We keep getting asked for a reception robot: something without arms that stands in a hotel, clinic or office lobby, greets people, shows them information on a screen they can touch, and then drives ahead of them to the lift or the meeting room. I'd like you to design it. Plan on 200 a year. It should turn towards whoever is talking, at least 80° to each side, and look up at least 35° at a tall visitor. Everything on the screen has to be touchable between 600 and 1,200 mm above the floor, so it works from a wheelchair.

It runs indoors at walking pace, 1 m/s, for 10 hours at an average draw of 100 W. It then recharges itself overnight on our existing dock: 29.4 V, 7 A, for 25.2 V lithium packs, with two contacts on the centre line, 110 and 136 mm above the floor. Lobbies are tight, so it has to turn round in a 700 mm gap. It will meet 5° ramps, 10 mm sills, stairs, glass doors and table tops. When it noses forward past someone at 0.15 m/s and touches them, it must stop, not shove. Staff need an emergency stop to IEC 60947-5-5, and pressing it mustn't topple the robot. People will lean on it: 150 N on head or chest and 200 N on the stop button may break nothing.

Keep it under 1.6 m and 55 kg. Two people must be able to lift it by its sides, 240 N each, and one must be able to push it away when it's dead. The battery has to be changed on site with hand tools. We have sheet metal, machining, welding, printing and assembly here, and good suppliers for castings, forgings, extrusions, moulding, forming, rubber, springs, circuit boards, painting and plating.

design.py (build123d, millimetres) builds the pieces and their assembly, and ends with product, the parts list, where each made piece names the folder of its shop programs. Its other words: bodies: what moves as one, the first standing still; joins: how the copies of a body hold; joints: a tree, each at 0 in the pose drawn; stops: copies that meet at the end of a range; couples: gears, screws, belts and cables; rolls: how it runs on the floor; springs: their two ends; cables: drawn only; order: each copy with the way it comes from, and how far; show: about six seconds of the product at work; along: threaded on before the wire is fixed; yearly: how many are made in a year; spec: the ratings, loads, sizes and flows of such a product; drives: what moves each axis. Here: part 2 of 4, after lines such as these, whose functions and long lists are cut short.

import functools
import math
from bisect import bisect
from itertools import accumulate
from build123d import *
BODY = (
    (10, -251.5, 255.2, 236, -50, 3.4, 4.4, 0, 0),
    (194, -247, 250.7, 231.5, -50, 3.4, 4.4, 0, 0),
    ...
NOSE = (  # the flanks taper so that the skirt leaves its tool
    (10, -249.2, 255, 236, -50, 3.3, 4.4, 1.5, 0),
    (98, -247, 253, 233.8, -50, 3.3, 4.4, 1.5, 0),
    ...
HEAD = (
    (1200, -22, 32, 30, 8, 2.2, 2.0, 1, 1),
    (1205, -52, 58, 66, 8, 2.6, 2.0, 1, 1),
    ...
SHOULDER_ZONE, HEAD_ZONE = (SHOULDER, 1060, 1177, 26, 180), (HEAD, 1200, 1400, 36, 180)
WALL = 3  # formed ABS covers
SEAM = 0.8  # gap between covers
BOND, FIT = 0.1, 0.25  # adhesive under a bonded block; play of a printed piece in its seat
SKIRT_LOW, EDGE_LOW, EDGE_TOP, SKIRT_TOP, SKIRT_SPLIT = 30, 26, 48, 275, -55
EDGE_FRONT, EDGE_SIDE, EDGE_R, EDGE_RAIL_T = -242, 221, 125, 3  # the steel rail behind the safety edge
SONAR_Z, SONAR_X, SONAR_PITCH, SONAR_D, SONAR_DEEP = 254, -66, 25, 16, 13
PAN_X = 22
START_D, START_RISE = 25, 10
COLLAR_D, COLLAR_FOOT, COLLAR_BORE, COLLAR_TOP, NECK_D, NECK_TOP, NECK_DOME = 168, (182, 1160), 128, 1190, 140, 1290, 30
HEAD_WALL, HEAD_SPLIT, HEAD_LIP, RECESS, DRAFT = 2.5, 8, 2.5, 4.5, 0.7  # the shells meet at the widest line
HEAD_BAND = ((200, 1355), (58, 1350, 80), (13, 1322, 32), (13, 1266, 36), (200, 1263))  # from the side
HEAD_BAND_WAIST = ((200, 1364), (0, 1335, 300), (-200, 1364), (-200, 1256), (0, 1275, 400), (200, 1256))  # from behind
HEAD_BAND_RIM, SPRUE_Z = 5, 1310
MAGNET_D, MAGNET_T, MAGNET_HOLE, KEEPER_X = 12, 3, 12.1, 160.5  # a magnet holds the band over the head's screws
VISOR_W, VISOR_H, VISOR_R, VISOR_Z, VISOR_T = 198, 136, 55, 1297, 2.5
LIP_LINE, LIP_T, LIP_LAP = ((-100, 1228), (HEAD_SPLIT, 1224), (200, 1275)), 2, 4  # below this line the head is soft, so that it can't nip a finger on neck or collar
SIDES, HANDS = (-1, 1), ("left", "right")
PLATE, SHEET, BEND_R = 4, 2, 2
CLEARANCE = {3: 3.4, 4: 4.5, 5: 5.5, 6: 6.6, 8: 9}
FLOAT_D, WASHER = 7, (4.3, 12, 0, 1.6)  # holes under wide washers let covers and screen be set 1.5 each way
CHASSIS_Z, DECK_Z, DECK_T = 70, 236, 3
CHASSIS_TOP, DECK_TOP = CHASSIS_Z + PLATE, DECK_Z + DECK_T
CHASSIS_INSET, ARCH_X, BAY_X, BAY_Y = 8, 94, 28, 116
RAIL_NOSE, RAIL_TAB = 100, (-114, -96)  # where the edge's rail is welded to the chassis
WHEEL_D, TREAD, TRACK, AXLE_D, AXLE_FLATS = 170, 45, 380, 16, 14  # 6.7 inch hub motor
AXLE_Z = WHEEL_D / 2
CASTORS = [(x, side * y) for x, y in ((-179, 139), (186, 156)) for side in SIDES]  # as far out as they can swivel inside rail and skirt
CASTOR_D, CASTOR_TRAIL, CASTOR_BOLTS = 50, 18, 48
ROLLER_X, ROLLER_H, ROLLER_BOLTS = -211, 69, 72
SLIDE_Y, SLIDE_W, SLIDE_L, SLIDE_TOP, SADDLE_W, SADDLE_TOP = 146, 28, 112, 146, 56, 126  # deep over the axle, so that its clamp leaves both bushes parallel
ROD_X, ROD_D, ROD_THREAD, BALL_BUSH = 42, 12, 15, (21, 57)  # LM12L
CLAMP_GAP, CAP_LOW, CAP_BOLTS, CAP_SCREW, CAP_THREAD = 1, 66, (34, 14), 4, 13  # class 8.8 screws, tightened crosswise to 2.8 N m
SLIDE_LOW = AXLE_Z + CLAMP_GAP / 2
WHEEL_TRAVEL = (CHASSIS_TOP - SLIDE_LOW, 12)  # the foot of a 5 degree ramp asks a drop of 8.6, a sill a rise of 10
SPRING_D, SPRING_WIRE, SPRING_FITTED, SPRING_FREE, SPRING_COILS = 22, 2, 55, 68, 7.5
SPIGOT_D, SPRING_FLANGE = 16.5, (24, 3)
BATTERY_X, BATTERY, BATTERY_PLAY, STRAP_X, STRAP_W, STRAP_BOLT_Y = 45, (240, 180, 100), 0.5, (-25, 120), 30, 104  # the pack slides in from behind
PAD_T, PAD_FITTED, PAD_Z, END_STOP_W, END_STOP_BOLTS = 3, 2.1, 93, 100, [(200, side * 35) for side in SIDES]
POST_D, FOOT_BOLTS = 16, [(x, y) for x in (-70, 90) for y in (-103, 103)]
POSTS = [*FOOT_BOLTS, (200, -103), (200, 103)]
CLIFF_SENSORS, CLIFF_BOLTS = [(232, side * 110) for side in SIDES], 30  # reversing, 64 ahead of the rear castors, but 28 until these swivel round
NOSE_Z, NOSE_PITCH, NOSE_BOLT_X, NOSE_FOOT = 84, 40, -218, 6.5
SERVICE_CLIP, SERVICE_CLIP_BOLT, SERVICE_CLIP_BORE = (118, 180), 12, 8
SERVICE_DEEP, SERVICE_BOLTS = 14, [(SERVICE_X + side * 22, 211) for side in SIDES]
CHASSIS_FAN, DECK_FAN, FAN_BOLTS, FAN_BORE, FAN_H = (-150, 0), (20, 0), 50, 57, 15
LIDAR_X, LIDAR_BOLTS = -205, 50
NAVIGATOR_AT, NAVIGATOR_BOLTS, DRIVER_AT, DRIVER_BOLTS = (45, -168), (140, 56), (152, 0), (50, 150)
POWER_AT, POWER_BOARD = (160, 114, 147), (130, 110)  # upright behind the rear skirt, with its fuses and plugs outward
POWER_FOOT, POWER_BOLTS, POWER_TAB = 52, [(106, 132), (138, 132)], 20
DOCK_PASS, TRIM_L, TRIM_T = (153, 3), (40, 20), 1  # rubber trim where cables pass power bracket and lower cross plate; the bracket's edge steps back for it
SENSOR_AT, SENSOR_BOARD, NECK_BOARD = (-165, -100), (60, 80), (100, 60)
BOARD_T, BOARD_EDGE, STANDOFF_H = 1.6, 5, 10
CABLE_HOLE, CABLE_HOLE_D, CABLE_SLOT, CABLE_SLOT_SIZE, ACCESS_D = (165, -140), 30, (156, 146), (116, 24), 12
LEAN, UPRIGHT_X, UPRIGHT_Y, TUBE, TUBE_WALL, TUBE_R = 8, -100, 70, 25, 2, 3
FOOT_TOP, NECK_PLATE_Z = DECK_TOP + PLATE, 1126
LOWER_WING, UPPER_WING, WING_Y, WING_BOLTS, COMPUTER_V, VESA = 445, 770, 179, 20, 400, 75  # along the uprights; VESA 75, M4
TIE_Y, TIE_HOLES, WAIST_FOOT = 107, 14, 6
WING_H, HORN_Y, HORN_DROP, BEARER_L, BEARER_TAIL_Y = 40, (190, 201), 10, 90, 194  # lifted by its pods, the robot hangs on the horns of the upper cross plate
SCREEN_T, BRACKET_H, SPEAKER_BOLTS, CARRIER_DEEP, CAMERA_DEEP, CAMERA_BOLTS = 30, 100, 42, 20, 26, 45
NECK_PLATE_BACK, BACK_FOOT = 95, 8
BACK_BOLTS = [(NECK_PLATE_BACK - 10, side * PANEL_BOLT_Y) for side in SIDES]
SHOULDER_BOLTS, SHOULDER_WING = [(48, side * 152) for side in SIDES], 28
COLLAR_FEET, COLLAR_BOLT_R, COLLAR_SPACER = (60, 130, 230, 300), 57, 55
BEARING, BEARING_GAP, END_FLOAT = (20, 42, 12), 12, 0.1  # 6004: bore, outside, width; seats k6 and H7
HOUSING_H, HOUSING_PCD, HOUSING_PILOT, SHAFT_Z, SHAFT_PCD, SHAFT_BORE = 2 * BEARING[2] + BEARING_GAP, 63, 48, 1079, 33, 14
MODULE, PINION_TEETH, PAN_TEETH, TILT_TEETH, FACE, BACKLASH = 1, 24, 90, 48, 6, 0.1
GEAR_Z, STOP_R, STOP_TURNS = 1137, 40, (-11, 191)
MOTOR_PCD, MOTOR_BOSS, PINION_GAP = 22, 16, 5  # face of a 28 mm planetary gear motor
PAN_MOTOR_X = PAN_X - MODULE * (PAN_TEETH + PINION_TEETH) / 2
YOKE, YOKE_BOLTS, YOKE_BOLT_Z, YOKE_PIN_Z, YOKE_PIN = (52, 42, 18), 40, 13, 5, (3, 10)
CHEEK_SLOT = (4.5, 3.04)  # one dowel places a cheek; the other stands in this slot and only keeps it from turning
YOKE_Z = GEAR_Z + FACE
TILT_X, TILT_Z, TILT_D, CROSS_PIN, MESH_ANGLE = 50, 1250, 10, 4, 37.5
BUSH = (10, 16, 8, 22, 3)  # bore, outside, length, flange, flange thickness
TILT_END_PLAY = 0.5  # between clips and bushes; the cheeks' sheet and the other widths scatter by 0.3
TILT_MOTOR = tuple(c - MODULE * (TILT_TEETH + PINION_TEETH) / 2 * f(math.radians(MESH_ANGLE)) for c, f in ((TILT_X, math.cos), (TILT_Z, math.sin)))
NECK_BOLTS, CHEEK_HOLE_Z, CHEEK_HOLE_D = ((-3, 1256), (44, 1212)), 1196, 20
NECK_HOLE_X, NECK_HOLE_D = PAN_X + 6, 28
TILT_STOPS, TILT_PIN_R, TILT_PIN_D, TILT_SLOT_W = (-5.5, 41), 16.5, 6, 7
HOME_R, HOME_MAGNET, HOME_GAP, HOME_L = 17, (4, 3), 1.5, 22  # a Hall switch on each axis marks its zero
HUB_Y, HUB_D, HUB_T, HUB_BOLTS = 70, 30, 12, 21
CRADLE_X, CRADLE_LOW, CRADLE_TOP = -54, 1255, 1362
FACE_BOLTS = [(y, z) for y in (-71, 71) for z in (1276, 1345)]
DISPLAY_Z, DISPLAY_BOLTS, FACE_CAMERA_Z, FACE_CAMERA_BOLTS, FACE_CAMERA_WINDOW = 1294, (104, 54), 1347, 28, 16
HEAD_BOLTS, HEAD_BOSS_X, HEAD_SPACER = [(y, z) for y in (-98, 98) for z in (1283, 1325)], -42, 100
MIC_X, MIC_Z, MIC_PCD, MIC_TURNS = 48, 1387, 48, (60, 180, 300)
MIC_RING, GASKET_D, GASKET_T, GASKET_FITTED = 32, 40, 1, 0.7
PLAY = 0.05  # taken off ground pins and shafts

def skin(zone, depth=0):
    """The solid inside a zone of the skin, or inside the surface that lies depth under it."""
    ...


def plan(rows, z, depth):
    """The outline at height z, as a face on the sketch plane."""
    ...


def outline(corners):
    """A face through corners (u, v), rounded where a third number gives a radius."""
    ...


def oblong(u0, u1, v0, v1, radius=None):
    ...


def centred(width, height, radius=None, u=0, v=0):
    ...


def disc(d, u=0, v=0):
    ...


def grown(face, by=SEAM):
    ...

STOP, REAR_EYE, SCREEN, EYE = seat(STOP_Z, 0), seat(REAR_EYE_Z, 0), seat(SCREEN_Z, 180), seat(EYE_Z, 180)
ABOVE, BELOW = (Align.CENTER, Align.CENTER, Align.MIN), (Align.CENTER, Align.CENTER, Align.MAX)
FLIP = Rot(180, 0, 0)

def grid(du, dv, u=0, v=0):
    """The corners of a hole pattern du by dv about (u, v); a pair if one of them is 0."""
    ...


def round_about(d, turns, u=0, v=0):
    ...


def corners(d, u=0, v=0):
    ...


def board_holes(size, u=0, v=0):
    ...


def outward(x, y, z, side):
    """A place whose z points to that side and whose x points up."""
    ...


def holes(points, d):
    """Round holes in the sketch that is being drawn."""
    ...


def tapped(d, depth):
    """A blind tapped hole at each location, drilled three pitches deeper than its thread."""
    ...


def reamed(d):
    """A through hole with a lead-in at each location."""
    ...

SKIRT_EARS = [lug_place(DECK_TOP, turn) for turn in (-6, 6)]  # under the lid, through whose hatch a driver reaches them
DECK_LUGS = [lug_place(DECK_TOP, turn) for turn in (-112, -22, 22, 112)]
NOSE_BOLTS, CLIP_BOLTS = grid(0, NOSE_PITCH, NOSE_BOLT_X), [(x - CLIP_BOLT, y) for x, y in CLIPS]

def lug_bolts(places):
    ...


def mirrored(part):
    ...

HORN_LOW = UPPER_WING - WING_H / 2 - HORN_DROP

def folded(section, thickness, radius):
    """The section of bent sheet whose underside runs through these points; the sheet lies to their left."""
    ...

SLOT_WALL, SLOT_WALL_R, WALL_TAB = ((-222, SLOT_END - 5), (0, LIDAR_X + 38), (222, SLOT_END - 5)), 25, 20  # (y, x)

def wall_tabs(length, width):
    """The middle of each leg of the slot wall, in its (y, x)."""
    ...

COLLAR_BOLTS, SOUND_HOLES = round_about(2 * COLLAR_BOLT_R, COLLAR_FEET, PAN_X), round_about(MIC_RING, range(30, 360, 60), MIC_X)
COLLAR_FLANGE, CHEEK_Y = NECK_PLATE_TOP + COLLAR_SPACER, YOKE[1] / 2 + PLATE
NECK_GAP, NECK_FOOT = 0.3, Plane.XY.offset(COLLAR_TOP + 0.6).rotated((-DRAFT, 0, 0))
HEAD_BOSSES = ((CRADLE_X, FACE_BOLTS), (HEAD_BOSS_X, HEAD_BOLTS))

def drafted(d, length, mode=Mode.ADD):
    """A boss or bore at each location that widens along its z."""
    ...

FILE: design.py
def make_collar():
    r, bore, spigot, under, inner = COLLAR_D / 2, COLLAR_BORE / 2, 75 - FIT, COLLAR_TOP - HEAD_WALL, COLLAR_BOLT_R - 6.5
    section, axis = Plane.XZ.shift_origin((PAN_X, 0, 0)), Axis((PAN_X, 0, 0), (0, 0, 1))
    corner, root = HEAD_WALL / 2, 0.8
    with BuildPart() as collar:
        with BuildSketch(section):  # the outer wall flares into the shoulder
            foot, low = COLLAR_FOOT[0] / 2, COLLAR_FOOT[1]
            add(outline(((foot, low), (r, COLLAR_TOP, 3), (r - 6, COLLAR_TOP), (r - 6, under), (r - 2, under, 1.5), (foot - 2.6, low))))
        revolve(axis=axis)
        add(skin(SHOULDER_ZONE, -0.2), mode=Mode.SUBTRACT)
        with BuildSketch(section):  # top, dust lip inside the neck, flange and spigot
            add(outline(((bore + 2.2, COLLAR_TOP, root), (bore + 2, COLLAR_TOP + 5), (bore + 0.2, COLLAR_TOP + 5), (bore, COLLAR_FLANGE + HEAD_WALL, corner),
                         (inner + 0.1, COLLAR_FLANGE + HEAD_WALL), (inner, COLLAR_FLANGE), (bore + 0.5, COLLAR_FLANGE, corner + HEAD_WALL), (bore + 3, under, corner), (spigot - 1.8, under, root),
                         (spigot - 1.5, 1168), (spigot - 0.1, 1168), (spigot + 0.2, under, root), (r - 6, under), (r - 6, COLLAR_TOP))))
        revolve(axis=axis)
        with Locations(*((x, y, COLLAR_TOP) for x, y in COLLAR_BOLTS)):
            Hole(CLEARANCE[4] / 2, 10)
    return collar.part


def neck_drum(depth=0, low=COLLAR_TOP):
    r, top = NECK_D / 2 - depth, NECK_TOP - depth
    with BuildPart() as drum:
        with BuildSketch(Plane.XZ.shift_origin((PAN_X, 0, 0))):
            add(outline(((0, low), (r, low), (r, top - 5, NECK_DOME - depth), (0, top + 1))))
        revolve(axis=Axis((PAN_X, 0, 0), (0, 0, 1)))
    return drum.part


@functools.cache
def make_left_neck_shell():
    cheek = Plane.XZ.offset(CHEEK_Y)
    with BuildPart() as room:
        add(neck_drum(HEAD_WALL, COLLAR_TOP - 1))
        with Locations(cheek):  # screw tubes to the yoke's cheek
            with Locations(*NECK_BOLTS):
                drafted(10.5, 60, Mode.SUBTRACT)
    with BuildPart() as shell:
        add(neck_drum())
        add(room.part, mode=Mode.SUBTRACT)
        split(bisect_by=Plane.XZ.offset(NECK_GAP / 2))
        split(bisect_by=NECK_FOOT)
        with Locations(cheek.offset(HEAD_WALL)):
            with Locations(*NECK_BOLTS):
                Hole(CLEARANCE[3] / 2)
                drafted(7, 60, Mode.SUBTRACT)
            with Locations((TILT_X, TILT_Z)):
                Hole(TILT_D / 2 + 1)
        with Locations((NECK_HOLE_X, 0, NECK_TOP)):  # the head's cable
            Hole(NECK_HOLE_D / 2, 10)
    return shell.part


def make_right_neck_shell():
    return mirrored(make_left_neck_shell())


def slab(x0, x1):
    return Solid.make_box(x1 - x0, 400, 400, Plane((x0, -200, 1100)))


def neck_opening():
    """Long enough behind for the head to look up, and widest at the joint of the shells."""
    r = NECK_D / 2 + 3.5
    half = ((PAN_X - 2 - r, r - 1, 60), (HEAD_SPLIT, r + 1), (TILT_X + r, r - 1, r - 2))
    return Solid.extrude(Plane.XY.offset(COLLAR_TOP) * outline((*half, *((x, -y, *rest) for x, y, *rest in half[::-1]))), (0, 0, 62))


def under_lip_line(rise=0):
    side = outline((*((x, z + rise) for x, z in LIP_LINE), (LIP_LINE[-1][0], COLLAR_TOP), (LIP_LINE[0][0], COLLAR_TOP)))
    return Solid.extrude(Plane.XZ.offset(-150) * side, (0, -300, 0))


def head_lip(x0, x1):
    """Rubber of 40 Shore A, bonded inside the shell's lower edge."""
    with BuildPart() as lip:
        add(under_lip_line(LIP_LAP) & slab(x0, x1))
        add(neck_opening(), mode=Mode.SUBTRACT)
        add(skin(HEAD_ZONE, HEAD_WALL + BOND), mode=Mode.INTERSECT)
        add(skin(HEAD_ZONE, HEAD_WALL + BOND + LIP_T), mode=Mode.SUBTRACT)
    return lip.part


def make_chin_lip():
    return head_lip(-100, HEAD_SPLIT)


def make_nape_lip():
    return head_lip(HEAD_SPLIT + FIT, 200)


def head_band_prism(by):
    """The band is tallest on the flanks and narrows toward the middle of the back; its edges have draft."""
    side = grown(outline(HEAD_BAND), by) if by else outline(HEAD_BAND)
    waist = [Plane.YZ.offset(x) * grown(outline(HEAD_BAND_WAIST), by + draft).outer_wire() for x, draft in ((0, -1.6), (190, 1.6))]
    return Solid.extrude(Plane.XZ.offset(-150) * side, (0, -300, 0)) & Solid.make_loft(waist, ruled=True)


def face_moulding():
    with BuildPart() as bosses:
        for x, points in HEAD_BOSSES:
            with Locations(*(Pos(x, y, z) * Rot(0, -90, 0) for y, z in points)):
                drafted(8, 40)
                Cylinder(2, 6.5, align=ABOVE, mode=Mode.SUBTRACT)  # heat-set insert M3
                Cone(1.8, 1.4, 40, align=ABOVE, mode=Mode.SUBTRACT)
    with BuildPart() as shell:
        add(skin(HEAD_ZONE) & slab(-100, HEAD_SPLIT))
        add(skin(HEAD_ZONE, (HEAD_WALL + FIT) / 2) & slab(HEAD_SPLIT - 1, HEAD_SPLIT + HEAD_LIP))  # lip
        add(skin(HEAD_ZONE, HEAD_WALL) - bosses.part, mode=Mode.SUBTRACT)
        with BuildSketch(Plane.YZ.offset(CRADLE_X)):  # the display's window
            add(centred(114, 68, 6, 0, DISPLAY_Z))
        extrude(amount=-40, mode=Mode.SUBTRACT)
        add(under_lip_line(), mode=Mode.SUBTRACT)
    return shell.part


def make_face_shell():
    with BuildPart() as shell:
        add(face_moulding())
        with BuildSketch(Plane.YZ.offset(CRADLE_X)):  # the camera's window takes the sprue away, so the visor lies flat
            add(disc(FACE_CAMERA_WINDOW, 0, FACE_CAMERA_Z))
        extrude(amount=-40, mode=Mode.SUBTRACT)
    return shell.part


def rear_head_form(depth):
    """The back of the head with the band's recess, this far under the outside."""
    return (skin(HEAD_ZONE, depth) & slab(HEAD_SPLIT - 5 * bool(depth), 200)) - (head_band_prism(depth) - skin(HEAD_ZONE, RECESS + depth))


HEAD_TUBES = Plane.YZ.offset(HEAD_BOSS_X + HEAD_SPACER)


def rear_head_moulding():
    with BuildPart() as room:
        add(rear_head_form(HEAD_WALL))
        with Locations(HEAD_TUBES):
            with Locations(*HEAD_BOLTS):
                drafted(10.5, 100, Mode.SUBTRACT)
    with BuildPart() as shell:
        add(rear_head_form(0))
        add(skin(HEAD_ZONE, (HEAD_WALL - FIT) / 2) & slab(HEAD_SPLIT - 1, HEAD_SPLIT + HEAD_LIP + FIT), mode=Mode.SUBTRACT)  # rebate
        add(room.part, mode=Mode.SUBTRACT)
        with BuildPart(mode=Mode.SUBTRACT):
            add(under_lip_line())
            with Locations(HEAD_TUBES.offset(HEAD_WALL)):
                with Locations(*HEAD_BOLTS):
                    Cylinder(CLEARANCE[3] / 2, 10)
                    drafted(7, 100)
    return shell.part


def make_rear_head_shell():
    with BuildPart() as shell:
        add(rear_head_moulding())
        with BuildPart(mode=Mode.SUBTRACT):
            with Locations(HEAD_TUBES.location * Pos(0, SPRUE_Z)):  # the magnet's hole takes the sprue away
                Cylinder(MAGNET_HOLE / 2, 150, align=ABOVE)
            with Locations(*((x, y, MIC_Z) for x, y in SOUND_HOLES)):
                Cylinder(1.25, 40)
    return shell.part


def make_microphone_holder():
    """A duct from each microphone to its own sound hole; pins through two of them locate it for bonding."""
    with BuildPart() as holder:
        with BuildSketch(Plane.XY.offset(MIC_Z)):
            add(disc(MIC_PCD + 8, MIC_X))
            holes(SOUND_HOLES, 3)
            holes(round_about(MIC_PCD, MIC_TURNS, MIC_X), 2.3)
        extrude(amount=20)
        with Locations((MIC_X, 0, MIC_Z)):
            Hole(GASKET_D / 2 + FIT, GASKET_FITTED)
        add(skin(HEAD_ZONE, HEAD_WALL + BOND), mode=Mode.INTERSECT)
    return holder.part


def make_microphone_gasket():
    with BuildPart() as gasket:
        with BuildSketch():
            add(disc(GASKET_D, MIC_X))
            holes(SOUND_HOLES, 3)
        extrude(amount=GASKET_T)
    return gasket.part


def make_head_band():
    with BuildPart() as band:
        add(head_band_prism(-FIT))
        add(skin(HEAD_ZONE, 1), mode=Mode.INTERSECT)
        add(head_band_prism(-HEAD_BAND_RIM) - skin(HEAD_ZONE, HEAD_WALL), mode=Mode.SUBTRACT)  # leaves a raised rim
        add(skin(HEAD_ZONE, RECESS - BOND), mode=Mode.SUBTRACT)
    return band.part


VISOR = centred(VISOR_W, VISOR_H, VISOR_R, 0, VISOR_Z)
VISOR_ZONE = (HEAD, *HEAD_ZONE[1:4], 0)


def make_visor():
    with BuildPart() as visor:
        with BuildSketch(Plane.YZ):
            add(VISOR)
        extrude(amount=-100)
        add(skin(VISOR_ZONE, -1.5 * BOND - VISOR_T), mode=Mode.INTERSECT)
        add(skin(VISOR_ZONE, -1.5 * BOND), mode=Mode.SUBTRACT)
    return visor.part


# ---------------------------------------------------------------- chassis
CASTOR_HOLES = [p for at in CASTORS for p in grid(CASTOR_BOLTS, CASTOR_BOLTS, *at)]
ROLLER_HOLES, RODS = grid(0, ROLLER_BOLTS, ROLLER_X), [p for side in SIDES for p in grid(2 * ROD_X, 0, 0, side * SLIDE_Y)]
STRAP_HOLES = [p for x in STRAP_X for p in grid(0, 2 * STRAP_BOLT_Y, x)]
CLIFF_HOLES = [p for at in CLIFF_SENSORS for p in grid(0, CLIFF_BOLTS, *at)]
BOX_HOLES = grid(*NAVIGATOR_BOLTS, *NAVIGATOR_AT) + grid(*DRIVER_BOLTS, *DRIVER_AT)
DECK_STANDOFFS, POWER_STANDOFFS = board_holes(SENSOR_BOARD, *SENSOR_AT), board_holes(POWER_BOARD)
POWER = Plane(POWER_AT, (-1, 0, 0), (0, 1, 0))  # the back of the power board's bracket
CHASSIS_TAPS = {4: STRAP_HOLES + END_STOP_BOLTS + NOSE_BOLTS + POWER_BOLTS + CLIP_BOLTS + grid(FAN_BOLTS, FAN_BOLTS, *CHASSIS_FAN), 3: CLIFF_HOLES}
DECK_TAPS = {3: grid(LIDAR_BOLTS, LIDAR_BOLTS, LIDAR_X)}
DECK_NUTS = lug_bolts(DECK_LUGS + SKIRT_EARS) + BOX_HOLES + grid(FAN_BOLTS, FAN_BOLTS, *DECK_FAN)
SERVICE_CLIP_NUT, ROD_HOLE = (SERVICE_CLIP[0], SERVICE_CLIP[1] + SERVICE_CLIP_BOLT), ROD_D + 0.1
STANDOFF_D, CLINCH_D = 4.2, 5.4  # self-clinching standoffs M3 and nuts M4


def make_chassis_plate():
    with BuildPart() as plate:
        with BuildSketch():
            add(plan(NOSE, CHASSIS_TOP, CHASSIS_INSET))
            add(oblong(EDGE_FRONT - 0.5, NOSE_BOLT_X, -RAIL_NOSE / 2 - 3, RAIL_NOSE / 2 + 3, 2))
            for side in SIDES:  # wheel arches, and the bays into which the axle caps dip
                arch, bay = side * (TRACK / 2 - TREAD / 2 - 5), side * BAY_Y
                add(outline(((-ARCH_X, side * 250), (-ARCH_X, arch, 6), (-BAY_X, arch, 6), (-BAY_X, bay, 6), (BAY_X, bay, 6), (BAY_X, arch, 6), (ARCH_X, arch, 6), (ARCH_X, side * 250))),
                    mode=Mode.SUBTRACT)
            holes(POSTS, CLEARANCE[8])
            holes(CASTOR_HOLES + ROLLER_HOLES + RODS, CLEARANCE[6])
            holes([CHASSIS_FAN], FAN_BORE)
            add([centred(3, FAN_BORE, None, CHASSIS_FAN[0] + 10 * k) for k in range(-2, 3)])  # the fan's guard bars
            add([centred(10, 18, 3, *at) for at in CLIFF_SENSORS], mode=Mode.SUBTRACT)
            for d, points in CHASSIS_TAPS.items():
                holes(points, d)
        extrude(amount=PLATE)
    return plate.part


EDGE_RAIL = ((-EDGE_SIDE, SKIRT_SPLIT - SEAM), (-EDGE_SIDE, EDGE_FRONT), (EDGE_SIDE, EDGE_FRONT), (EDGE_SIDE, SKIRT_SPLIT - SEAM))  # (y, x) of its outer face
EDGE_LEAD_Y = EDGE_SIDE + 5.5  # between chassis and skirt


def make_edge_rail():
    """Backs the safety edge over its whole length, and hangs from the chassis by three welded tabs. Its x runs to the right, its y up."""
    with BuildPart() as rail:
        with BuildSketch(Plane.XZ):
            add(folded(EDGE_RAIL, EDGE_RAIL_T, EDGE_R - EDGE_RAIL_T))
        extrude(amount=EDGE_LOW - CHASSIS_Z)
        with BuildSketch(Plane.XZ.offset(EDGE_LOW - EDGE_TOP)):  # the front skirt's lugs pass between the tabs
            Rectangle(600, 600)
            add([oblong(-300, 300, *RAIL_TAB), centred(RAIL_NOSE, 20, None, 0, EDGE_FRONT)], mode=Mode.SUBTRACT)
        extrude(amount=EDGE_TOP - CHASSIS_Z, mode=Mode.SUBTRACT)
    return rail.part


def make_deck_plate():
    with BuildPart() as plate:
        with BuildSketch():
            add(plan(BODY, DECK_TOP + 5, WALL + 2))
            holes(POSTS, CLEARANCE[8])
            holes([(LIDAR_X, 0)], 50)
            holes([DECK_FAN], FAN_BORE)
            holes([CABLE_HOLE], CABLE_HOLE_D)
            with Locations(CABLE_SLOT):
                SlotOverall(*CABLE_SLOT_SIZE, mode=Mode.SUBTRACT)
            holes(END_STOP_BOLTS, ACCESS_D)  # for a driver, from the hatch
            add(centred(POWER_TAB + 1, SHEET + 0.5, None, POWER_AT[0], POWER_AT[1] + SHEET / 2), mode=Mode.SUBTRACT)
            add([-(Plane.YX * tab) for tab in wall_tabs(WALL_TAB + 1, WALL + 0.5)], mode=Mode.SUBTRACT)
            holes(DECK_STANDOFFS, STANDOFF_D)
            holes([*DECK_NUTS, SERVICE_CLIP_NUT], CLINCH_D)
            holes(RODS, ROD_HOLE)
            holes(SERVICE_BOLTS, CLEARANCE[4])
            for d, points in DECK_TAPS.items():
                holes(points, d)
        extrude(amount=DECK_T)
    return plate.part


def turned(profile):
    """A solid of revolution about z through the points (diameter, z)."""
    with BuildPart() as piece:
        with BuildSketch(Plane.XZ):
            add(outline([(d / 2, z) for d, z in profile]))
        revolve(axis=Axis.Z)
    return piece.part


POST_H, POST_THREAD = DECK_Z - CHASSIS_TOP, 21


def make_post():
    with BuildPart() as post:
        Cylinder(POST_D / 2, POST_H, align=ABOVE)
        chamfer(post.edges().filter_by(GeomType.CIRCLE), 0.5)
        with Locations(Pos(0, 0, POST_H), FLIP):
            tapped(8, POST_THREAD)
    return post.part


AXLE_SEAT = centred(AXLE_D + 0.1, AXLE_FLATS, 4.2, 0, AXLE_Z)  # grips the axle by its flats
SLIDE = (oblong(-SLIDE_L / 2, SLIDE_L / 2, SLIDE_LOW, SLIDE_TOP, 1.5) - oblong(-SADDLE_W / 2, SADDLE_W / 2, SADDLE_TOP, DECK_Z, 12) - AXLE_SEAT).face()
CAP = (oblong(-25, 25, CAP_LOW, AXLE_Z - CLAMP_GAP / 2, 1.5) - AXLE_SEAT).face()
BUSH_SEAT, ROD_L = BALL_BUSH[0] + 0.04, DECK_TOP - CHASSIS_TOP - 0.3  # the bushes are set in retaining compound
CAP_HOLES = grid(*CAP_BOLTS, 0, SLIDE_W / 2)


def from_above(x, height, across):
    """A place on a piece that is drawn from the side, with z pointing up the drawing."""
    return Plane((x, height, across), (1, 0, 0), (0, 1, 0))


def make_wheel_carrier():
    with BuildPart() as carrier:
        with BuildSketch():
            add(SLIDE)
        extrude(amount=SLIDE_W)
        with Locations(*(from_above(side * ROD_X, SLIDE_LOW, SLIDE_W / 2).location * FLIP for side in SIDES)):
            CounterSinkHole(BUSH_SEAT / 2, BUSH_SEAT / 2 + 0.4, 1, 90)
            CounterBoreHole(ROD_D / 2 + 0.5, BUSH_SEAT / 2, BALL_BUSH[1])
        with Locations(*(from_above(x, SLIDE_LOW, y).location * FLIP for x, y in CAP_HOLES)):
            tapped(CAP_SCREW, CAP_THREAD)
    return carrier.part


def make_axle_cap():
    with BuildPart() as cap:
        with BuildSketch():
            add(CAP)
        extrude(amount=SLIDE_W)
        with Locations(*(from_above(x, CAP_LOW, y) for x, y in CAP_HOLES)):
            Hole(CLEARANCE[CAP_SCREW] / 2)
    return cap.part


def make_guide_rod():
    """Screwed to the chassis; its upper end stands in a reamed hole of the deck."""
    with BuildPart() as rod:
        Cylinder(ROD_D / 2, ROD_L, align=ABOVE)
        chamfer(rod.edges().filter_by(GeomType.CIRCLE), 0.5)
        with Locations(FLIP):
            tapped(6, ROD_THREAD)
    return rod.part


def grooved_shaft(d, length, groove_d, groove_at, groove_w):
    """About its middle, with a groove for an E-clip each side."""
    half = [(d - PLAY, groove_at), (groove_d, groove_at), (groove_d, groove_at + groove_w), (d - PLAY, groove_at + groove_w), (d - PLAY, length / 2 - 0.5), (d - PLAY - 1, length / 2), (0, length / 2)]
    return turned([(d, -z) for d, z in half[::-1]] + half)


TILT_SHAFT = (TILT_D, 2 * (HUB_Y + HUB_T) - 1, 8, YOKE[1] / 2 + PLATE + BUSH[4] + TILT_END_PLAY / 2, 1.05)  # DIN 6799 size 8
SPRING_TOP, SPIGOT_L = SLIDE_TOP + SPRING_FITTED, SPRING_FITTED - WHEEL_TRAVEL[1]
SPRING_CAP = ((SPIGOT_D - 1, -SPIGOT_L), (SPIGOT_D, 2 - SPIGOT_L), (SPIGOT_D, 0), (SPRING_FLANGE[0], 0), SPRING_FLANGE, (SPIGOT_D, SPRING_FLANGE[1]), (SPIGOT_D, DECK_Z - SPRING_TOP))
CAP_BORE = ROD_D + 0.2


def make_spring_cap():
    """A sleeve on the rod, up against the deck; its spigot guides the spring and stops the wheel's rise."""
    return turned((*SPRING_CAP, (CAP_BORE, DECK_Z - SPRING_TOP), (CAP_BORE, -SPIGOT_L)))


def make_wheel_spring():  # the coils are drawn as their envelope
    with BuildPart() as spring:
        Cylinder(SPRING_D / 2, SPRING_FITTED, align=ABOVE)
        Hole(SPRING_D / 2 - SPRING_WIRE)
    return spring.part


BATTERY_BACK, STRAP_SIDE, STRAP_TOP, STRAP_END = BATTERY_X + BATTERY[0] / 2, BATTERY[1] / 2 + BATTERY_PLAY, BATTERY[2] + BATTERY_PLAY, STRAP_BOLT_Y + 9
TRAY_FRONT, END_STOP_X = BATTERY_BACK - BATTERY[0] - SHEET, BATTERY_BACK + PAD_FITTED
TRAY = ((TRAY_FRONT, 22), (TRAY_FRONT, 0), (BATTERY_BACK, 0))
STRAP = ((-STRAP_END, 0), (-STRAP_SIDE, 0), (-STRAP_SIDE, STRAP_TOP), (STRAP_SIDE, STRAP_TOP), (STRAP_SIDE, 0), (STRAP_END, 0))
END_STOP = ((END_STOP_X, 32), (END_STOP_X, 0), (END_STOP_BOLTS[0][0] + 10, 0))
POWER_BRACKET = ((POWER_AT[1], DECK_TOP + 2 - CHASSIS_TOP), (POWER_AT[1], 0), (POWER_BOLTS[0][1] + 9, 0))
POWER_HOLES = [(u - POWER_AT[0], v + POWER_AT[2] - CHASSIS_TOP) for u, v in POWER_STANDOFFS]


def make_battery_tray():
    with BuildPart() as tray:
        with BuildSketch(Plane.XZ):
            add(folded(TRAY, SHEET, BEND_R))
        extrude(amount=BATTERY[1] / 2, both=True)
        with BuildSketch():  # wings under the straps' feet
            add([centred(STRAP_W, 2 * STRAP_END, 4, x) for x in STRAP_X])
        extrude(amount=SHEET)
        with BuildSketch():
            add(centred(170, 110, 20, BATTERY_X))
            with Locations(*STRAP_HOLES):
                Circle(CLEARANCE[4] / 2)
        extrude(amount=SHEET, mode=Mode.SUBTRACT)
    return tray.part


def make_battery_strap():
    with BuildPart() as strap:
        with BuildSketch(Plane.XZ):
            add(folded(STRAP, SHEET, BEND_R))
        extrude(amount=STRAP_W / 2, both=True)
        with Locations(*grid(2 * STRAP_BOLT_Y, 0)):
            Hole(2.5)
    return strap.part


def make_battery_stop():
    with BuildPart() as stop:
        with BuildSketch(Plane.XZ):
            add(folded(END_STOP, SHEET, BEND_R))
        extrude(amount=END_STOP_W / 2, both=True)
        with BuildSketch():  # slots, to set the pad's squeeze
            with Locations(*END_STOP_BOLTS):
                SlotOverall(8.5, CLEARANCE[4])
        extrude(amount=SHEET, mode=Mode.SUBTRACT)
    return stop.part


def make_battery_pad():
    with BuildPart() as pad:
        with BuildSketch():
            RectangleRounded(END_STOP_W - 4, 22, 2)
        extrude(amount=PAD_T)
    return pad.part


def make_power_bracket():
    """Screwed to the chassis and steadied by a tab in the deck. Its x runs to the right, its y forward."""
    middle, height, tip = -POWER_AT[0], POWER_AT[2] - CHASSIS_TOP, POWER_BRACKET[0][1]
    front, back, low, high = middle + POWER_BOARD[0] / 2, middle - POWER_BOARD[0] / 2, height - POWER_BOARD[1] / 2 - 2, height + POWER_BOARD[1] / 2 + 2
    tab = ((POWER_TAB / 2, high, 4), (POWER_TAB / 2, tip - 2), (POWER_TAB / 2 - 2, tip))
    half, step = TRIM_L[0] / 2 + 1, DOCK_PASS[1]
    dip = [(back - 1 + deep, DOCK_PASS[0] - CHASSIS_TOP + v) for v, deep in ((half + step, 0), (half, step), (-half, step), (-half - step, 0))]
    with BuildPart() as bracket:
        with BuildSketch(Plane.XZ):
            add(folded(POWER_BRACKET, SHEET, BEND_R))
        extrude(amount=300)
        with BuildSketch(Plane.YZ):
            add(outline(((front - POWER_FOOT, -1), (front + 2, -1), (front + 2, high, 4), *((middle + u, *rest) for u, *rest in tab), *((middle - u, *rest) for u, *rest in tab[::-1]),
                         (back - 1, high, 4), *dip, (back - 1, low, 4), (front - POWER_FOOT, low, 4))))
            holes(POWER_HOLES, STANDOFF_D)
        extrude(amount=300, mode=Mode.INTERSECT)
        with Locations(*((y, -x) for x, y in POWER_BOLTS)):
            Hole(2.5)
    return bracket.part


# ---------------------------------------------------------------- torso frame (MIG welded)
UPRIGHT_L = (NECK_PLATE_Z - FOOT_TOP) / math.cos(math.radians(LEAN))
NECK_STANDOFFS = board_holes(NECK_BOARD, 0, UPPER_WING)
PAN_HOME, TILT_HOME = (PAN_X, -STOP_R), (TILT_X - HOME_R, TILT_Z)
NECK_PLATE_TAPS = {4: COLLAR_BOLTS + round_about(2 * STOP_R, STOP_TURNS, PAN_X) + BACK_BOLTS, 5: [PAN_HOME]}
NECK_PILOTS = (((PAN_X, 0), HOUSING_PILOT), ((PAN_MOTOR_X, 0), MOTOR_BOSS + PLAY))  # bored together: they set the pan gears' centres
BRACKET_AT = SCREEN.offset(-SCREEN_T).location * Rot(0, 180, 0)
BRACKET_SIDE = UPRIGHT_Y + TUBE / 2 + SHEET + 0.1
BRACKET = ((-BRACKET_SIDE, 116), (-BRACKET_SIDE, 0), (BRACKET_SIDE, 0), (BRACKET_SIDE, 116))


def make_foot_plate():
    with BuildPart() as plate:
        with BuildSketch():
            add(oblong(UPRIGHT_X - 22, 104, -117, 117, 12))
            add(oblong(-70, 75, -52, 52, 15), mode=Mode.SUBTRACT)
            holes(FOOT_BOLTS, CLEARANCE[8])
            holes(grid(0, 2 * UPRIGHT_Y, UPRIGHT_X), 8)  # vents for the tubes
        extrude(amount=PLATE)
    return plate.part


def make_upright():
    slant = (-math.sin(math.radians(LEAN)), 0, math.cos(math.radians(LEAN)))
    with BuildPart() as upright:
        with BuildSketch(Plane.XY.offset(-10)):
            RectangleRounded(TUBE, TUBE, TUBE_R)
            RectangleRounded(TUBE - 2 * TUBE_WALL, TUBE - 2 * TUBE_WALL, TUBE_R - TUBE_WALL, mode=Mode.SUBTRACT)
        extrude(amount=UPRIGHT_L + 20)
        split(bisect_by=Plane((0, 0, 0), z_dir=slant))
        split(bisect_by=Plane((0, 0, UPRIGHT_L), z_dir=slant), keep=Keep.BOTTOM)
    return upright.part


def make_gusset():
    x, lean = UPRIGHT_X + TUBE / 2 / math.cos(math.radians(LEAN)), math.tan(math.radians(LEAN))
    with BuildPart() as gusset:
        with BuildSketch():
            add(outline(((x + 8, 0), (85, 0), (85, 8), (x + 130 * lean + 8, 130), (x + 130 * lean, 130), (x + 8 * lean, 8))))
            holes([(-38, 42)], 40)  # cable way
        extrude(amount=PLATE)
    return gusset.part

def cross_plate(v, low, high, bolts, d, horn=()):
    inner, outer, under, over = UPRIGHT_Y + 5, WING_Y + 9, v - WING_H / 2, v + WING_H / 2
    half = ((inner, low, 4), (inner, under, 6), *(horn or [(outer, under, 4)]), (outer, over, 4), (inner, over, 6), (inner, high, 4))
    with BuildPart() as plate:
        with BuildSketch():
            add(outline((*half, *((-y, *rest) for y, *rest in half[::-1]))))
            holes(grid(2 * WING_Y, WING_BOLTS, 0, v), FLOAT_D)
            holes(bolts, d)
            holes(grid(TIE_HOLES, 0, TIE_Y, v), 5)  # cable tie
        extrude(amount=PLATE)
    return plate.part


def make_lower_cross_plate():
    return cross_plate(LOWER_WING, COMPUTER_V - 48, LOWER_WING + 32, grid(VESA, VESA, 0, COMPUTER_V), CLEARANCE[4])


def make_upper_cross_plate():
    horn = ((HORN_Y[0], HORN_LOW + HORN_DROP, 2), (HORN_Y[0], HORN_LOW, 1), (HORN_Y[1], HORN_LOW, 1), (HORN_Y[1], UPPER_WING, 10))
    return cross_plate(UPPER_WING, UPPER_WING - 34, UPPER_WING + 34, NECK_STANDOFFS, STANDOFF_D, horn)


def make_screen_bracket():
    with BuildPart() as bracket:
        with BuildSketch(Plane.XZ):
            add(folded(BRACKET, SHEET, BEND_R))
        extrude(amount=BRACKET_H / 2, both=True)
        with Locations(*grid(VESA, VESA)):
            Hole(FLOAT_D / 2)
        Hole(25)
    return bracket.part


def neck_plate(stock):
    (x, y), wing = SHOULDER_BOLTS[1], SHOULDER_WING / 2
    with BuildPart() as plate:
        with BuildSketch():
            half = ((-58, 90, 25), (x - 3 * wing, 90, 10), (x - wing, y + 10, 5), (x + wing, y + 10, 5), (x + wing, 90, 25), (NECK_PLATE_BACK, 56, 20), (NECK_PLATE_BACK, 23, 3), (78, 21, 8))
            add(outline((*half, *((x, -y, r) for x, y, r in half[::-1]))))
            for at, d in NECK_PILOTS:
                holes([at], d - 2 * stock)
            holes(corners(HOUSING_PCD, PAN_X) + SHOULDER_BOLTS, CLEARANCE[4])
            holes(corners(MOTOR_PCD, PAN_MOTOR_X), 3.2)
            for d, points in NECK_PLATE_TAPS.items():
                holes(points, d)
        extrude(amount=PLATE)
    return plate.part


def make_neck_plate():
    return neck_plate(0)


# ---------------------------------------------------------------- neck mechanism
HOUSING_TOP = HOUSING_H + 3
HOUSING_OUTSIDE = ((51, 0), (52, 0.5), (52, HOUSING_H - 8), (73, HOUSING_H - 8), (74, HOUSING_H - 7.5), (74, HOUSING_H - 0.5), (73, HOUSING_H),
                   (HOUSING_PILOT - PLAY, HOUSING_H), (HOUSING_PILOT - PLAY, HOUSING_TOP - 0.5), (HOUSING_PILOT - PLAY - 1, HOUSING_TOP))
HOUSING_INSIDE = ((BEARING[1] + 1, HOUSING_TOP), (BEARING[1], HOUSING_TOP - 0.5), (BEARING[1], HOUSING_H - BEARING[2]), (37, HOUSING_H - BEARING[2]),
                  (37, BEARING[2]), (BEARING[1], BEARING[2]), (BEARING[1], 0.5), (BEARING[1] + 1, 0))  # a shoulder between the outer rings
SPACER_D, SPACER_BORE, SPACER_L = 26, BEARING[0] + 0.2, BEARING_GAP + END_FLOAT  # the locknut clamps the inner rings on it, not through the balls
FLANGE_TOP = GEAR_Z - SHAFT_Z
SHAFT_THREAD, SHAFT_SEAT = 12, BEARING[0] + 0.01  # M20 x 1 for the locknut; k6
PAN_SHAFT = ((18.4, 0), (BEARING[0], 0.8), (BEARING[0], SHAFT_THREAD), (SHAFT_SEAT, SHAFT_THREAD + 1), (SHAFT_SEAT, NECK_PLATE_Z - SHAFT_Z), (26, NECK_PLATE_Z - SHAFT_Z),
             (26, FLANGE_TOP - 6), (43, FLANGE_TOP - 6), (44, FLANGE_TOP - 5.5),
             (44, FLANGE_TOP - 0.5), (43, FLANGE_TOP), (20 - PLAY, FLANGE_TOP), (20 - PLAY, FLANGE_TOP + 9.5), (19 - PLAY, FLANGE_TOP + 10))
PINION_HUB, TILT_HUB = (14, 6, 6, 3), (20, 10, TILT_D, CROSS_PIN)  # diameter, length, bore, set screw or cross pin
TILT_GEAR_Y = YOKE[1] / 2 + PINION_GAP + PINION_HUB[1]
SHAFT_PINS = (TILT_GEAR_Y + FACE + TILT_HUB[1] / 2, HUB_Y + HUB_T / 2, -HUB_Y - HUB_T / 2)  # from the tilt shaft's middle, to the left
STOP_PIN, DOWEL, PAN_MAGNET, TILT_PIN, TILT_MAGNET = (0, STOP_R), (SHAFT_PCD / 2, 0), (0, -STOP_R), (-TILT_PIN_R, 0), (0, HOME_R)
MAGNET_POCKET, YOKE_PIN_DEEP, CHEEK_PIN_HOLE = (HOME_MAGNET[0] + BOND, HOME_MAGNET[1]), YOKE_PIN[1] - PLATE, YOKE_PIN[0] + 0.02
MOTOR_HOLES, TILT_PIN_SEAT = corners(MOTOR_PCD, *TILT_MOTOR), TILT_PIN_D - 0.02
CHEEK_BOLTS, CHEEK_PINS = (grid(YOKE_BOLTS, 0, PAN_X, YOKE_Z + z) for z in (YOKE_BOLT_Z, YOKE_PIN_Z))
CHEEK_SEATS = (((TILT_X, TILT_Z), BUSH[1]), (CHEEK_PINS[1], CHEEK_PIN_HOLE))


def make_pan_housing():
    with BuildPart() as housing:
        add(turned(HOUSING_OUTSIDE + HOUSING_INSIDE))
        with Locations(*corners(HOUSING_PCD)):
            Hole(2)
    return housing.part


def make_bearing_spacer():
    return turned(((SPACER_BORE, 0), (SPACER_D, 0), (SPACER_D, SPACER_L), (SPACER_BORE, SPACER_L)))


def make_pan_shaft():
    top = PAN_SHAFT[-1][1]
    with BuildPart() as shaft:
        add(turned((*PAN_SHAFT, (SHAFT_BORE + 1, top), (SHAFT_BORE, top - 0.5), (SHAFT_BORE, 0.5), (SHAFT_BORE + 1, 0))))
        with Locations(*corners(SHAFT_PCD)):
            Hole(2)
        with Locations(DOWEL):
            Hole(1.5)
    return shaft.part


def gear_outline(teeth):
    """Involute teeth of 20 degrees, one of them on +x."""
    pitch = MODULE * teeth / 2
    base, root, tip = pitch * math.cos(math.radians(20)), pitch - 1.25 * MODULE, pitch + MODULE
    unwound = lambda r: math.tan(math.acos(min(base / r, 1))) - math.acos(min(base / r, 1))
    half = lambda r: (math.pi * MODULE / 2 - BACKLASH) / (2 * pitch) + unwound(pitch) - unwound(r)
    point = lambda k, side, r: Vector(r, 0).rotate(Axis.Z, 360 * k / teeth + side * math.degrees(half(r)))
    foot, edges = max(base, root), []
    for k in range(teeth):
        for side in SIDES:
            edges.append(Edge.make_three_point_arc(*(point(k, side, r) for r in (foot, (foot + tip) / 2, tip))))
            if foot > root:
                edges.append(Edge.make_line(point(k, side, root), point(k, side, foot)))
        edges += [Edge.make_line(point(k, -1, tip), point(k, 1, tip)), Edge.make_line(point(k, 1, root), point(k + 1, -1, root))]
    return Face(Wire(edges))


def hubbed_gear(teeth, hub):
    d, length, bore, screw = hub
    with BuildPart() as gear:
        with BuildSketch():
            add(gear_outline(teeth))
        extrude(amount=FACE)
        Cylinder(d / 2, FACE + length, align=ABOVE)
        with Locations(Pos(0, 0, FACE + length), FLIP):
            reamed(bore)
        with Locations(Plane.YZ.shift_origin((0, 0, FACE + length / 2))):
            Cylinder(screw / 2, d, align=ABOVE, mode=Mode.SUBTRACT)
    return gear.part


def make_pinion():
    return hubbed_gear(PINION_TEETH, PINION_HUB)


def drilled_from_below(d, depth):
    """A blind hole with the drill's point, at each location."""
    Cylinder(d / 2, depth, align=ABOVE, mode=Mode.SUBTRACT)
    with Locations((0, 0, depth)):
        Cone(d / 2, 0, 0.3 * d, align=ABOVE, mode=Mode.SUBTRACT)


def cross_holes(*heights):
    """For spring pins, along x."""
    with Locations(*(Plane.YZ.shift_origin((0, 0, z)) for z in heights)):
        Hole(CROSS_PIN / 2)


def make_tilt_gear():
    with BuildPart() as gear:
        add(hubbed_gear(TILT_TEETH, TILT_HUB))
        cross_holes(FACE + TILT_HUB[1] / 2)
        with Locations(TILT_PIN):
            Hole(TILT_PIN_SEAT / 2)
        with Locations(TILT_MAGNET):
            drilled_from_below(*MAGNET_POCKET)
    return gear.part


def make_pan_gear():
    with BuildPart() as gear:
        with BuildSketch():
            add(gear_outline(PAN_TEETH))
            holes(corners(SHAFT_PCD), CLEARANCE[4])
            holes([DOWEL], 3)
            holes([STOP_PIN], 4)
        extrude(amount=FACE)
        with Locations((0, 0, FACE)):
            reamed(20)
        with Locations(PAN_MAGNET):
            drilled_from_below(*MAGNET_POCKET)
    return gear.part


def make_yoke_foot():
    with BuildPart() as foot:
        with BuildSketch():
            RectangleRounded(*YOKE[:2], 1.5)
            holes(corners(SHAFT_PCD), CLEARANCE[4])
            holes([DOWEL], 3)
        extrude(amount=YOKE[2])
        with Locations(Pos(0, 0, YOKE[2]), FLIP):
            reamed(20)
        with Locations(*(outward(x, y, 0, math.copysign(1, y)) for x, y in grid(YOKE_BOLTS, YOKE[1]))):
            with Locations((YOKE_BOLT_Z, 0)):
                tapped(4, 10)
            with Locations((YOKE_PIN_Z, 0)):  # reamed for the dowels that put both tilt bushes in line
                CounterSinkHole(YOKE_PIN[0] / 2, YOKE_PIN[0] / 2 + 0.3, YOKE_PIN_DEEP + 1, 90)
                with Locations(FLIP):
                    drilled_from_below(YOKE_PIN[0] - 0.2, YOKE_PIN_DEEP + 1)
    return foot.part


def yoke_cheek(motor_hole, motor_screws):
    with BuildPart() as cheek:
        with BuildSketch():
            add(outline(((PAN_X - 27, YOKE_Z + 1, 2), (PAN_X + 27, YOKE_Z + 1, 2), (TILT_X + 13, TILT_Z - 15, 30), (TILT_X + 13, TILT_Z + 14, 12), (-11, TILT_Z + 14, 6), (-11, TILT_Z - 15, 30))))
            holes(CHEEK_BOLTS, CLEARANCE[4])
            holes([TILT_MOTOR], motor_hole)
            holes(NECK_BOLTS, 3)
            with Locations(CHEEK_PINS[0]):
                SlotOverall(*CHEEK_SLOT, mode=Mode.SUBTRACT)
            if motor_screws:
                holes(MOTOR_HOLES, 3.2)
                holes([TILT_HOME], 5)
                spare = math.degrees((TILT_SLOT_W - TILT_PIN_D) / 2 / TILT_PIN_R)
                with BuildLine(mode=Mode.PRIVATE) as swing:  # the slot's ends stop the gear's pin before the shells can meet
                    CenterArc((TILT_X, TILT_Z), TILT_PIN_R, 270 - TILT_STOPS[1] + spare, TILT_STOPS[1] - TILT_STOPS[0] - 2 * spare)
                SlotArc(swing.edge(), TILT_SLOT_W, mode=Mode.SUBTRACT)
            else:
                holes([(PAN_X, CHEEK_HOLE_Z)], CHEEK_HOLE_D)  # cable way
        extrude(amount=PLATE)
        for at, d in CHEEK_SEATS:
            with Locations(Pos(*at, PLATE) if motor_screws else Pos(*at) * FLIP):
                reamed(d)
    return cheek.part


def make_motor_cheek():
    return yoke_cheek(MOTOR_BOSS + 0.1, True)


def make_idle_cheek():
    return yoke_cheek(30, False)


def make_tilt_shaft():
    with BuildPart() as shaft:
        add(grooved_shaft(*TILT_SHAFT))
        cross_holes(*SHAFT_PINS)
    return shaft.part


def make_tilt_hub():
    with BuildPart() as hub:
        Cylinder(HUB_D / 2, HUB_T, align=ABOVE)
        chamfer(hub.edges().filter_by(GeomType.CIRCLE), 0.5)
        with Locations(Pos(0, 0, HUB_T), FLIP):
            reamed(TILT_D)
        with Locations(*grid(0, HUB_BOLTS)):
            Hole(2)
        cross_holes(HUB_T / 2)
    return hub.part


CRADLE_SIDE, CRADLE_REACH = HUB_Y + HUB_T + SHEET, TILT_X - CRADLE_X
CRADLE = ((-CRADLE_SIDE, CRADLE_REACH + 17), (-CRADLE_SIDE, 0), (CRADLE_SIDE, 0), (CRADLE_SIDE, CRADLE_REACH + 17))
CRADLE_HOLES = FACE_BOLTS + grid(*DISPLAY_BOLTS, 0, DISPLAY_Z) + grid(FACE_CAMERA_BOLTS, 0, 0, FACE_CAMERA_Z)


def make_head_cradle():
    """Its x runs across the head, its y up and its z back."""
    with BuildPart() as cradle:
        with BuildSketch(Plane.XZ.offset(-CRADLE_TOP)):
            add(folded(CRADLE, SHEET, BEND_R))
        extrude(amount=150)
        with BuildSketch(Plane.YZ):  # the arms
            add(outline(((CRADLE_LOW, -1), (CRADLE_TOP, -1), (CRADLE_TOP, 16), (TILT_Z + 12, CRADLE[0][1], 10), (TILT_Z - 13, CRADLE[0][1], 8), (TILT_Z - 13, CRADLE_REACH - 20, 20), (CRADLE_LOW, 16))))
            holes(grid(0, HUB_BOLTS, TILT_Z, CRADLE_REACH), CLEARANCE[4])
        extrude(amount=100, both=True, mode=Mode.INTERSECT)
        with BuildSketch():
            with Locations(*CRADLE_HOLES):
                Circle(CLEARANCE[3] / 2)
            add([centred(56, 18, 4, 0, DISPLAY_Z + 22), disc(12, 0, FACE_CAMERA_Z)])  # plugs
        extrude(amount=SHEET, mode=Mode.SUBTRACT)
    return cradle.part


# ---------------------------------------------------------------- boards
def bare_board(size):
    with BuildPart() as board:
        with BuildSketch():
            RectangleRounded(*size, 3)
            holes(board_holes(size), 3.2)
        extrude(amount=BOARD_T)
    return board.part


def make_power_board():
    return bare_board(POWER_BOARD)


def make_sensor_board():
    return bare_board(SENSOR_BOARD)


def make_neck_board():
    return bare_board(NECK_BOARD)


# ---------------------------------------------------------------- standard parts
@functools.cache
def screw(name):
    """By its standard's name; the head bears on z = 0."""
    kind, size = name.split()
    d, length = map(float, size.lstrip("M").split("x"))
    key = {3: 2.5, 4: 3, 5: 4, 6: 5, 8: 6}.get(d)
    with BuildPart() as piece:
        Cylinder(d / 2, length, align=BELOW)
        chamfer(piece.edges().group_by(Axis.Z)[0], 0.12 * d)
        top = 0
        if kind == "ISO4762":
            top = d
            Cylinder(0.75 * d + 0.5, top, align=ABOVE)
        elif kind in ("ISO7380", "TAPPING"):
            top, key = (0.55 * d, 0.8 * key) if key else (2.4, 2)
            Cylinder(min(0.95 * d, 5.25), top, align=ABOVE)
            fillet(piece.edges().group_by(Axis.Z)[-1], 0.8 * top)
        elif kind == "ISO10642":
            key = 0.8 * key
            Cone(d / 2, 1.12 * d, 0.62 * d, align=BELOW)
        elif kind == "ISO4026":
            key = d / 2
        with BuildSketch(Plane.XY.offset(top)):
            RegularPolygon(key / 2, 6, major_radius=False)
        extrude(amount=-0.4 * d, mode=Mode.SUBTRACT)
    return piece.part


def nut(d, flats, height):
    with BuildPart() as piece:
        with BuildSketch():
            RegularPolygon(flats / 2, 6, major_radius=False, rotation=30)
        extrude(amount=height)
        add(turned(((d, 0), (flats - 0.1, 0), (1.2 * flats, 0.06 * flats), (1.2 * flats, height - 0.06 * flats), (flats - 0.1, height), (d, height))), mode=Mode.INTERSECT)
    return piece.part


def sleeve(bore, d, low, high):
    return turned(((bore, low), (d, low), (d, high), (bore, high)))


def nylon_nut(d, flats, hexagon, height):
    return nut(d, flats, hexagon) + turned(((d, hexagon), (0.94 * flats, hexagon), (0.8 * flats, height), (d, height)))


def spring_pin(d, length, taper):
    """ISO 8752 as it sits in its hole; free, it is 0.3 to 0.6 larger."""
    with BuildPart() as pin:
        Cylinder(d / 2, length, align=BELOW)
        chamfer(pin.edges().filter_by(GeomType.CIRCLE), taper, 0.1 * d)
        Hole(0.3 * d)
        with Locations((0, -d / 2)):
            Box(0.12 * d, d, length, align=BELOW, mode=Mode.SUBTRACT)
    return pin.part


def dowel(d, length):
    return turned(((0, 0), (d - 0.6, 0), (d, 0.3), (d, length - 0.3), (d - 0.6, length), (0, length)))


def bearing_ring(bore, d):  # without balls and seals
    with BuildPart() as piece:
        add(sleeve(bore, d, 0, BEARING[2]))
        chamfer(piece.edges().filter_by(GeomType.CIRCLE).filter_by(lambda e: round(2 * e.radius, 1) in BEARING), 0.6)
    return piece.part


def bush(bore, d, length, flange, t):
    """As pressed in; it is sold 0.03 over its H7 seat."""
    return turned(((bore, t - length), (d - 0.8, t - length), (d, t - length + 0.4), (d, 0), (flange, 0), (flange, t), (bore + 0.8, t), (bore, t - 0.4)))


def ball_bush():
    d, length = BALL_BUSH
    with BuildPart() as piece:
        Cylinder(d / 2, length, align=ABOVE)
        chamfer(piece.edges().filter_by(GeomType.CIRCLE), 0.4)
        add([sleeve(d - 1, d + 1, z, z + 1.3) for z in (5.5, length - 6.8)], mode=Mode.SUBTRACT)
        Hole(ROD_D / 2 + 0.02)
    return piece.part


def e_clip(groove, t):
    with BuildPart() as clip:
        with BuildSketch():
            Circle(groove)
            Circle(groove / 2, mode=Mode.SUBTRACT)
            add(oblong(0, 2 * groove, -0.4 * groove, 0.4 * groove), mode=Mode.SUBTRACT)
        extrude(amount=t)
    return clip.part


def locknut():
    with BuildPart() as piece:
        add(turned(((20, 0), (26, 0), (26, -1), (32, -2), (32, -10), (20, -10))))
        with PolarLocations(16, 4):
            Box(4, 4, 30, mode=Mode.SUBTRACT)
    return piece.part


# ---------------------------------------------------------------- bought units
def hub_stator():
    """Hollow axle with flats, wound stack, brake and encoder; z runs outward from the wheel's middle."""
    inner, shoulder = SLIDE_Y - SLIDE_W / 2 - TRACK / 2, SLIDE_Y + SLIDE_W / 2 - TRACK / 2
    with BuildPart() as stator:
        add(turned(((9, inner), (AXLE_D, inner), (AXLE_D, shoulder), (20, shoulder), (20, -11), (28, -11), (28, -3), (70, -3), (70, -13), (112, -13), (112, 13), (70, 13), (70, 3),
                    (28, 3), (28, 11), (20, 11), (20, 19), (0, 19), (0, -5), (9, -5))))
        with Locations(*((side * (AXLE_FLATS / 2 + 5), 0, shoulder) for side in SIDES)):
            Box(10, 20, 40, align=BELOW, mode=Mode.SUBTRACT)
        with PolarLocations(50, 27):  # winding slots
            Box(16, 3, 30, mode=Mode.SUBTRACT)
    return stator.part


def hub_rotor():
    """Rim with magnets, side covers and their two sealed bearings."""
    w = TREAD / 2
    return turned(((20.1, -w), (50, -w), (56, 2 - w), (132, 2 - w), (132, w - 2), (56, w - 2), (50, w), (0, w), (0, 19.5), (20.1, 19.5), (20.1, 11.1), (48, 11.1), (48, 17),
                   (113, 17), (113, -17), (48, -17), (48, -11.1), (20.1, -11.1)))


def hub_tyre():
    with BuildPart() as tyre:
        add(sleeve(132, WHEEL_D, -TREAD / 2, TREAD / 2))
        fillet(tyre.edges().filter_by(GeomType.CIRCLE).group_by(SortBy.RADIUS)[-1], 9)
        add([sleeve(WHEEL_D - 4, WHEEL_D + 4, z - 1, z + 1) for z in (-7, 7)], mode=Mode.SUBTRACT)
    return tyre.part


def castor_plate():
    with BuildPart() as plate:
        with BuildSketch():
            RectangleRounded(60, 60, 5)
            holes(grid(CASTOR_BOLTS, CASTOR_BOLTS), 6.2)
        extrude(amount=-2)
        add(turned(((0, -2), (29, -2), (37, -5.9), (8, -5.9), (8, -12.1), (12, -12.1), (7, -14), (0, -14))))  # upper race and king pin
    return plate.part


CASTOR_AXLE = (CASTOR_TRAIL, 0, CASTOR_D / 2 - CHASSIS_Z)


def castor_fork():
    x, _, z = CASTOR_AXLE
    with BuildPart() as fork:
        with BuildSketch(Plane.YZ):
            add(folded(((-12.5, -60), (-12.5, -12), (12.5, -12), (12.5, -60)), 2, 3))
        extrude(amount=50, both=True)
        with BuildSketch(Plane.XZ):
            add(outline(((-20, -9), (-20, -18), (x - 2, z - 8, 6), (x + 11, z - 8, 6), (20, -9))))
        extrude(amount=50, both=True, mode=Mode.INTERSECT)
        add(turned(((0, -10), (40, -10), (37, -6), (0, -6))))
        Hole(4.05, 20)
        with Locations(Pos(CASTOR_AXLE) * Rot(90, 0, 0)):
            Cylinder(3, 35)
    return fork.part


ROLLER_AXLE = (0, 0, CASTOR_D / 2 - ROLLER_H)


def roller_bracket():
    z = ROLLER_AXLE[2]
    with BuildPart() as bracket:
        with BuildSketch():
            RectangleRounded(40, ROLLER_BOLTS + 16, 5)
            holes(grid(0, ROLLER_BOLTS), 6.4)
        extrude(amount=-2)
        with BuildSketch(Plane.XZ.offset(12.5), Plane.XZ.offset(-14.5)):
            add(outline(((-20, -1), (-9, z - 8, 6), (9, z - 8, 6), (20, -1))))
        extrude(amount=2)
        with Locations(Pos(ROLLER_AXLE) * Rot(90, 0, 0)):
            Cylinder(3, 35)
    return bracket.part


def castor_wheel():
    with BuildPart() as wheel:
        Cylinder(CASTOR_D / 2, 20)
        fillet(wheel.edges().filter_by(GeomType.CIRCLE), 3)
        Cylinder(7.5, 24.8)
        Hole(3.05)
    return wheel.part


def cased(size, radius, sockets=(), taps=(), ears=None):
    """A unit's case standing on z = 0. sockets: (x, y, z, size x, y, z); taps: (d, depth, points) in its underside; ears: (size x, y, thickness, d, points)."""
    with BuildPart() as unit:
        with BuildSketch():
            RectangleRounded(*size[:2], radius)
        extrude(amount=size[2])
        if ears:
            with BuildSketch():
                RectangleRounded(*ears[:2], 2)
                holes(ears[4], ears[3])
            extrude(amount=ears[2])
        for socket in sockets:
            with Locations(socket[:3]):
                Box(*socket[3:])
        if taps:
            with Locations(*taps[2]):
                Hole(taps[0] / 2, taps[1])
    return unit.part


def finned(unit, size):
    with BuildPart() as piece:
        add(unit)
        with Locations((0, 0, size[2])):
            with GridLocations(8, 1, int(size[0] // 8) - 1, 1):
                Box(4, size[1] + 2, 12, mode=Mode.SUBTRACT)
    return piece.part


def battery():
    with BuildPart() as pack:
        Box(*BATTERY, align=ABOVE)
        fillet(pack.edges(), 4)
        with Locations((BATTERY[0] / 2, 66, 60)):  # power socket
            Box(12, 20, 40)
    return pack.part


def lidar():
    """It hangs head down through the deck."""
    with BuildPart() as unit:
        add(cased((56, 56, 34), 27, [(28, 0, 16, 8, 14, 8)], ears=(60, 60, 4, 3.4, grid(LIDAR_BOLTS, LIDAR_BOLTS))))
        add(turned(((0, 0), (48, 0), (48, -16), (42, -40), (0, -40))))
    return unit.part


def sonar():
    with BuildPart() as unit:
        with Locations((0, 0, -SONAR_DEEP)):
            Box(45, 20, 1.6, align=BELOW)
            Box(12, 6, 7, align=BELOW)
            with GridLocations(SONAR_PITCH, 1, 2, 1):
                Cylinder(SONAR_D / 2, SONAR_DEEP - 0.3, align=ABOVE)
    return unit.part


def fan_frame():
    with BuildPart() as frame:
        with BuildSketch():
            RectangleRounded(60, 60, 4)
            holes([(0, 0)], FAN_BORE)
            holes(grid(FAN_BOLTS, FAN_BOLTS), 4.3)
        extrude(amount=FAN_H)
        with BuildSketch():
            Circle(14.5)
            with PolarLocations(21, 3, 30):
                Rectangle(16, 3.8)
        extrude(amount=2.4)
        Cylinder(1.5, 10, align=ABOVE)
    return frame.part


def fan_rotor():
    with BuildPart() as rotor:
        add(turned(((3, 2.8), (29, 2.8), (29, 14.5), (0, 14.5), (0, 10), (3, 10))))
        with PolarLocations(20, 7):
            with Locations(Pos(0, 0, 8.6) * Rot(50, 0, 0)):
                Box(14, 12, 1)
    return rotor.part


def loudspeaker():
    with BuildPart() as unit:
        with BuildSketch():
            RectangleRounded(52, 52, 5)
            holes(grid(SPEAKER_BOLTS, SPEAKER_BOLTS), 3.4)
        extrude(amount=-1)
        add(turned(((0, -1), (47, -1), (34, -17), (40, -17), (40, -32), (0, -32))))
        add(turned(((0, 0), (44, 0), (14, -9), (0, -6))), mode=Mode.SUBTRACT)
    return unit.part


def panel_unit(d, rise, deep):
    """A button, switch or socket with a bezel and a threaded barrel."""
    return turned(((0, rise), (d - 5, rise), (d - 4, rise - 0.6), (d - 3, rise), (d + 1, rise), (d + 3, rise - 1), (d + 3, 0), (d, 0), (d, -12), (d - 3, -12), (d - 3, -deep), (0, -deep)))


def start_button():
    with BuildPart() as button:
        add(panel_unit(START_D, 3, 30))
        Cylinder(START_D / 2 - 1, START_RISE, align=ABOVE)
        fillet(button.edges().group_by(Axis.Z)[-1], 2)
    return button.part


def stop_body():
    return turned(((0, 5), (18.2, 5), (18.2, 11), (27, 11), (29.5, 10), (29.5, 0), (22, 0), (22, -13), (0, -13)))
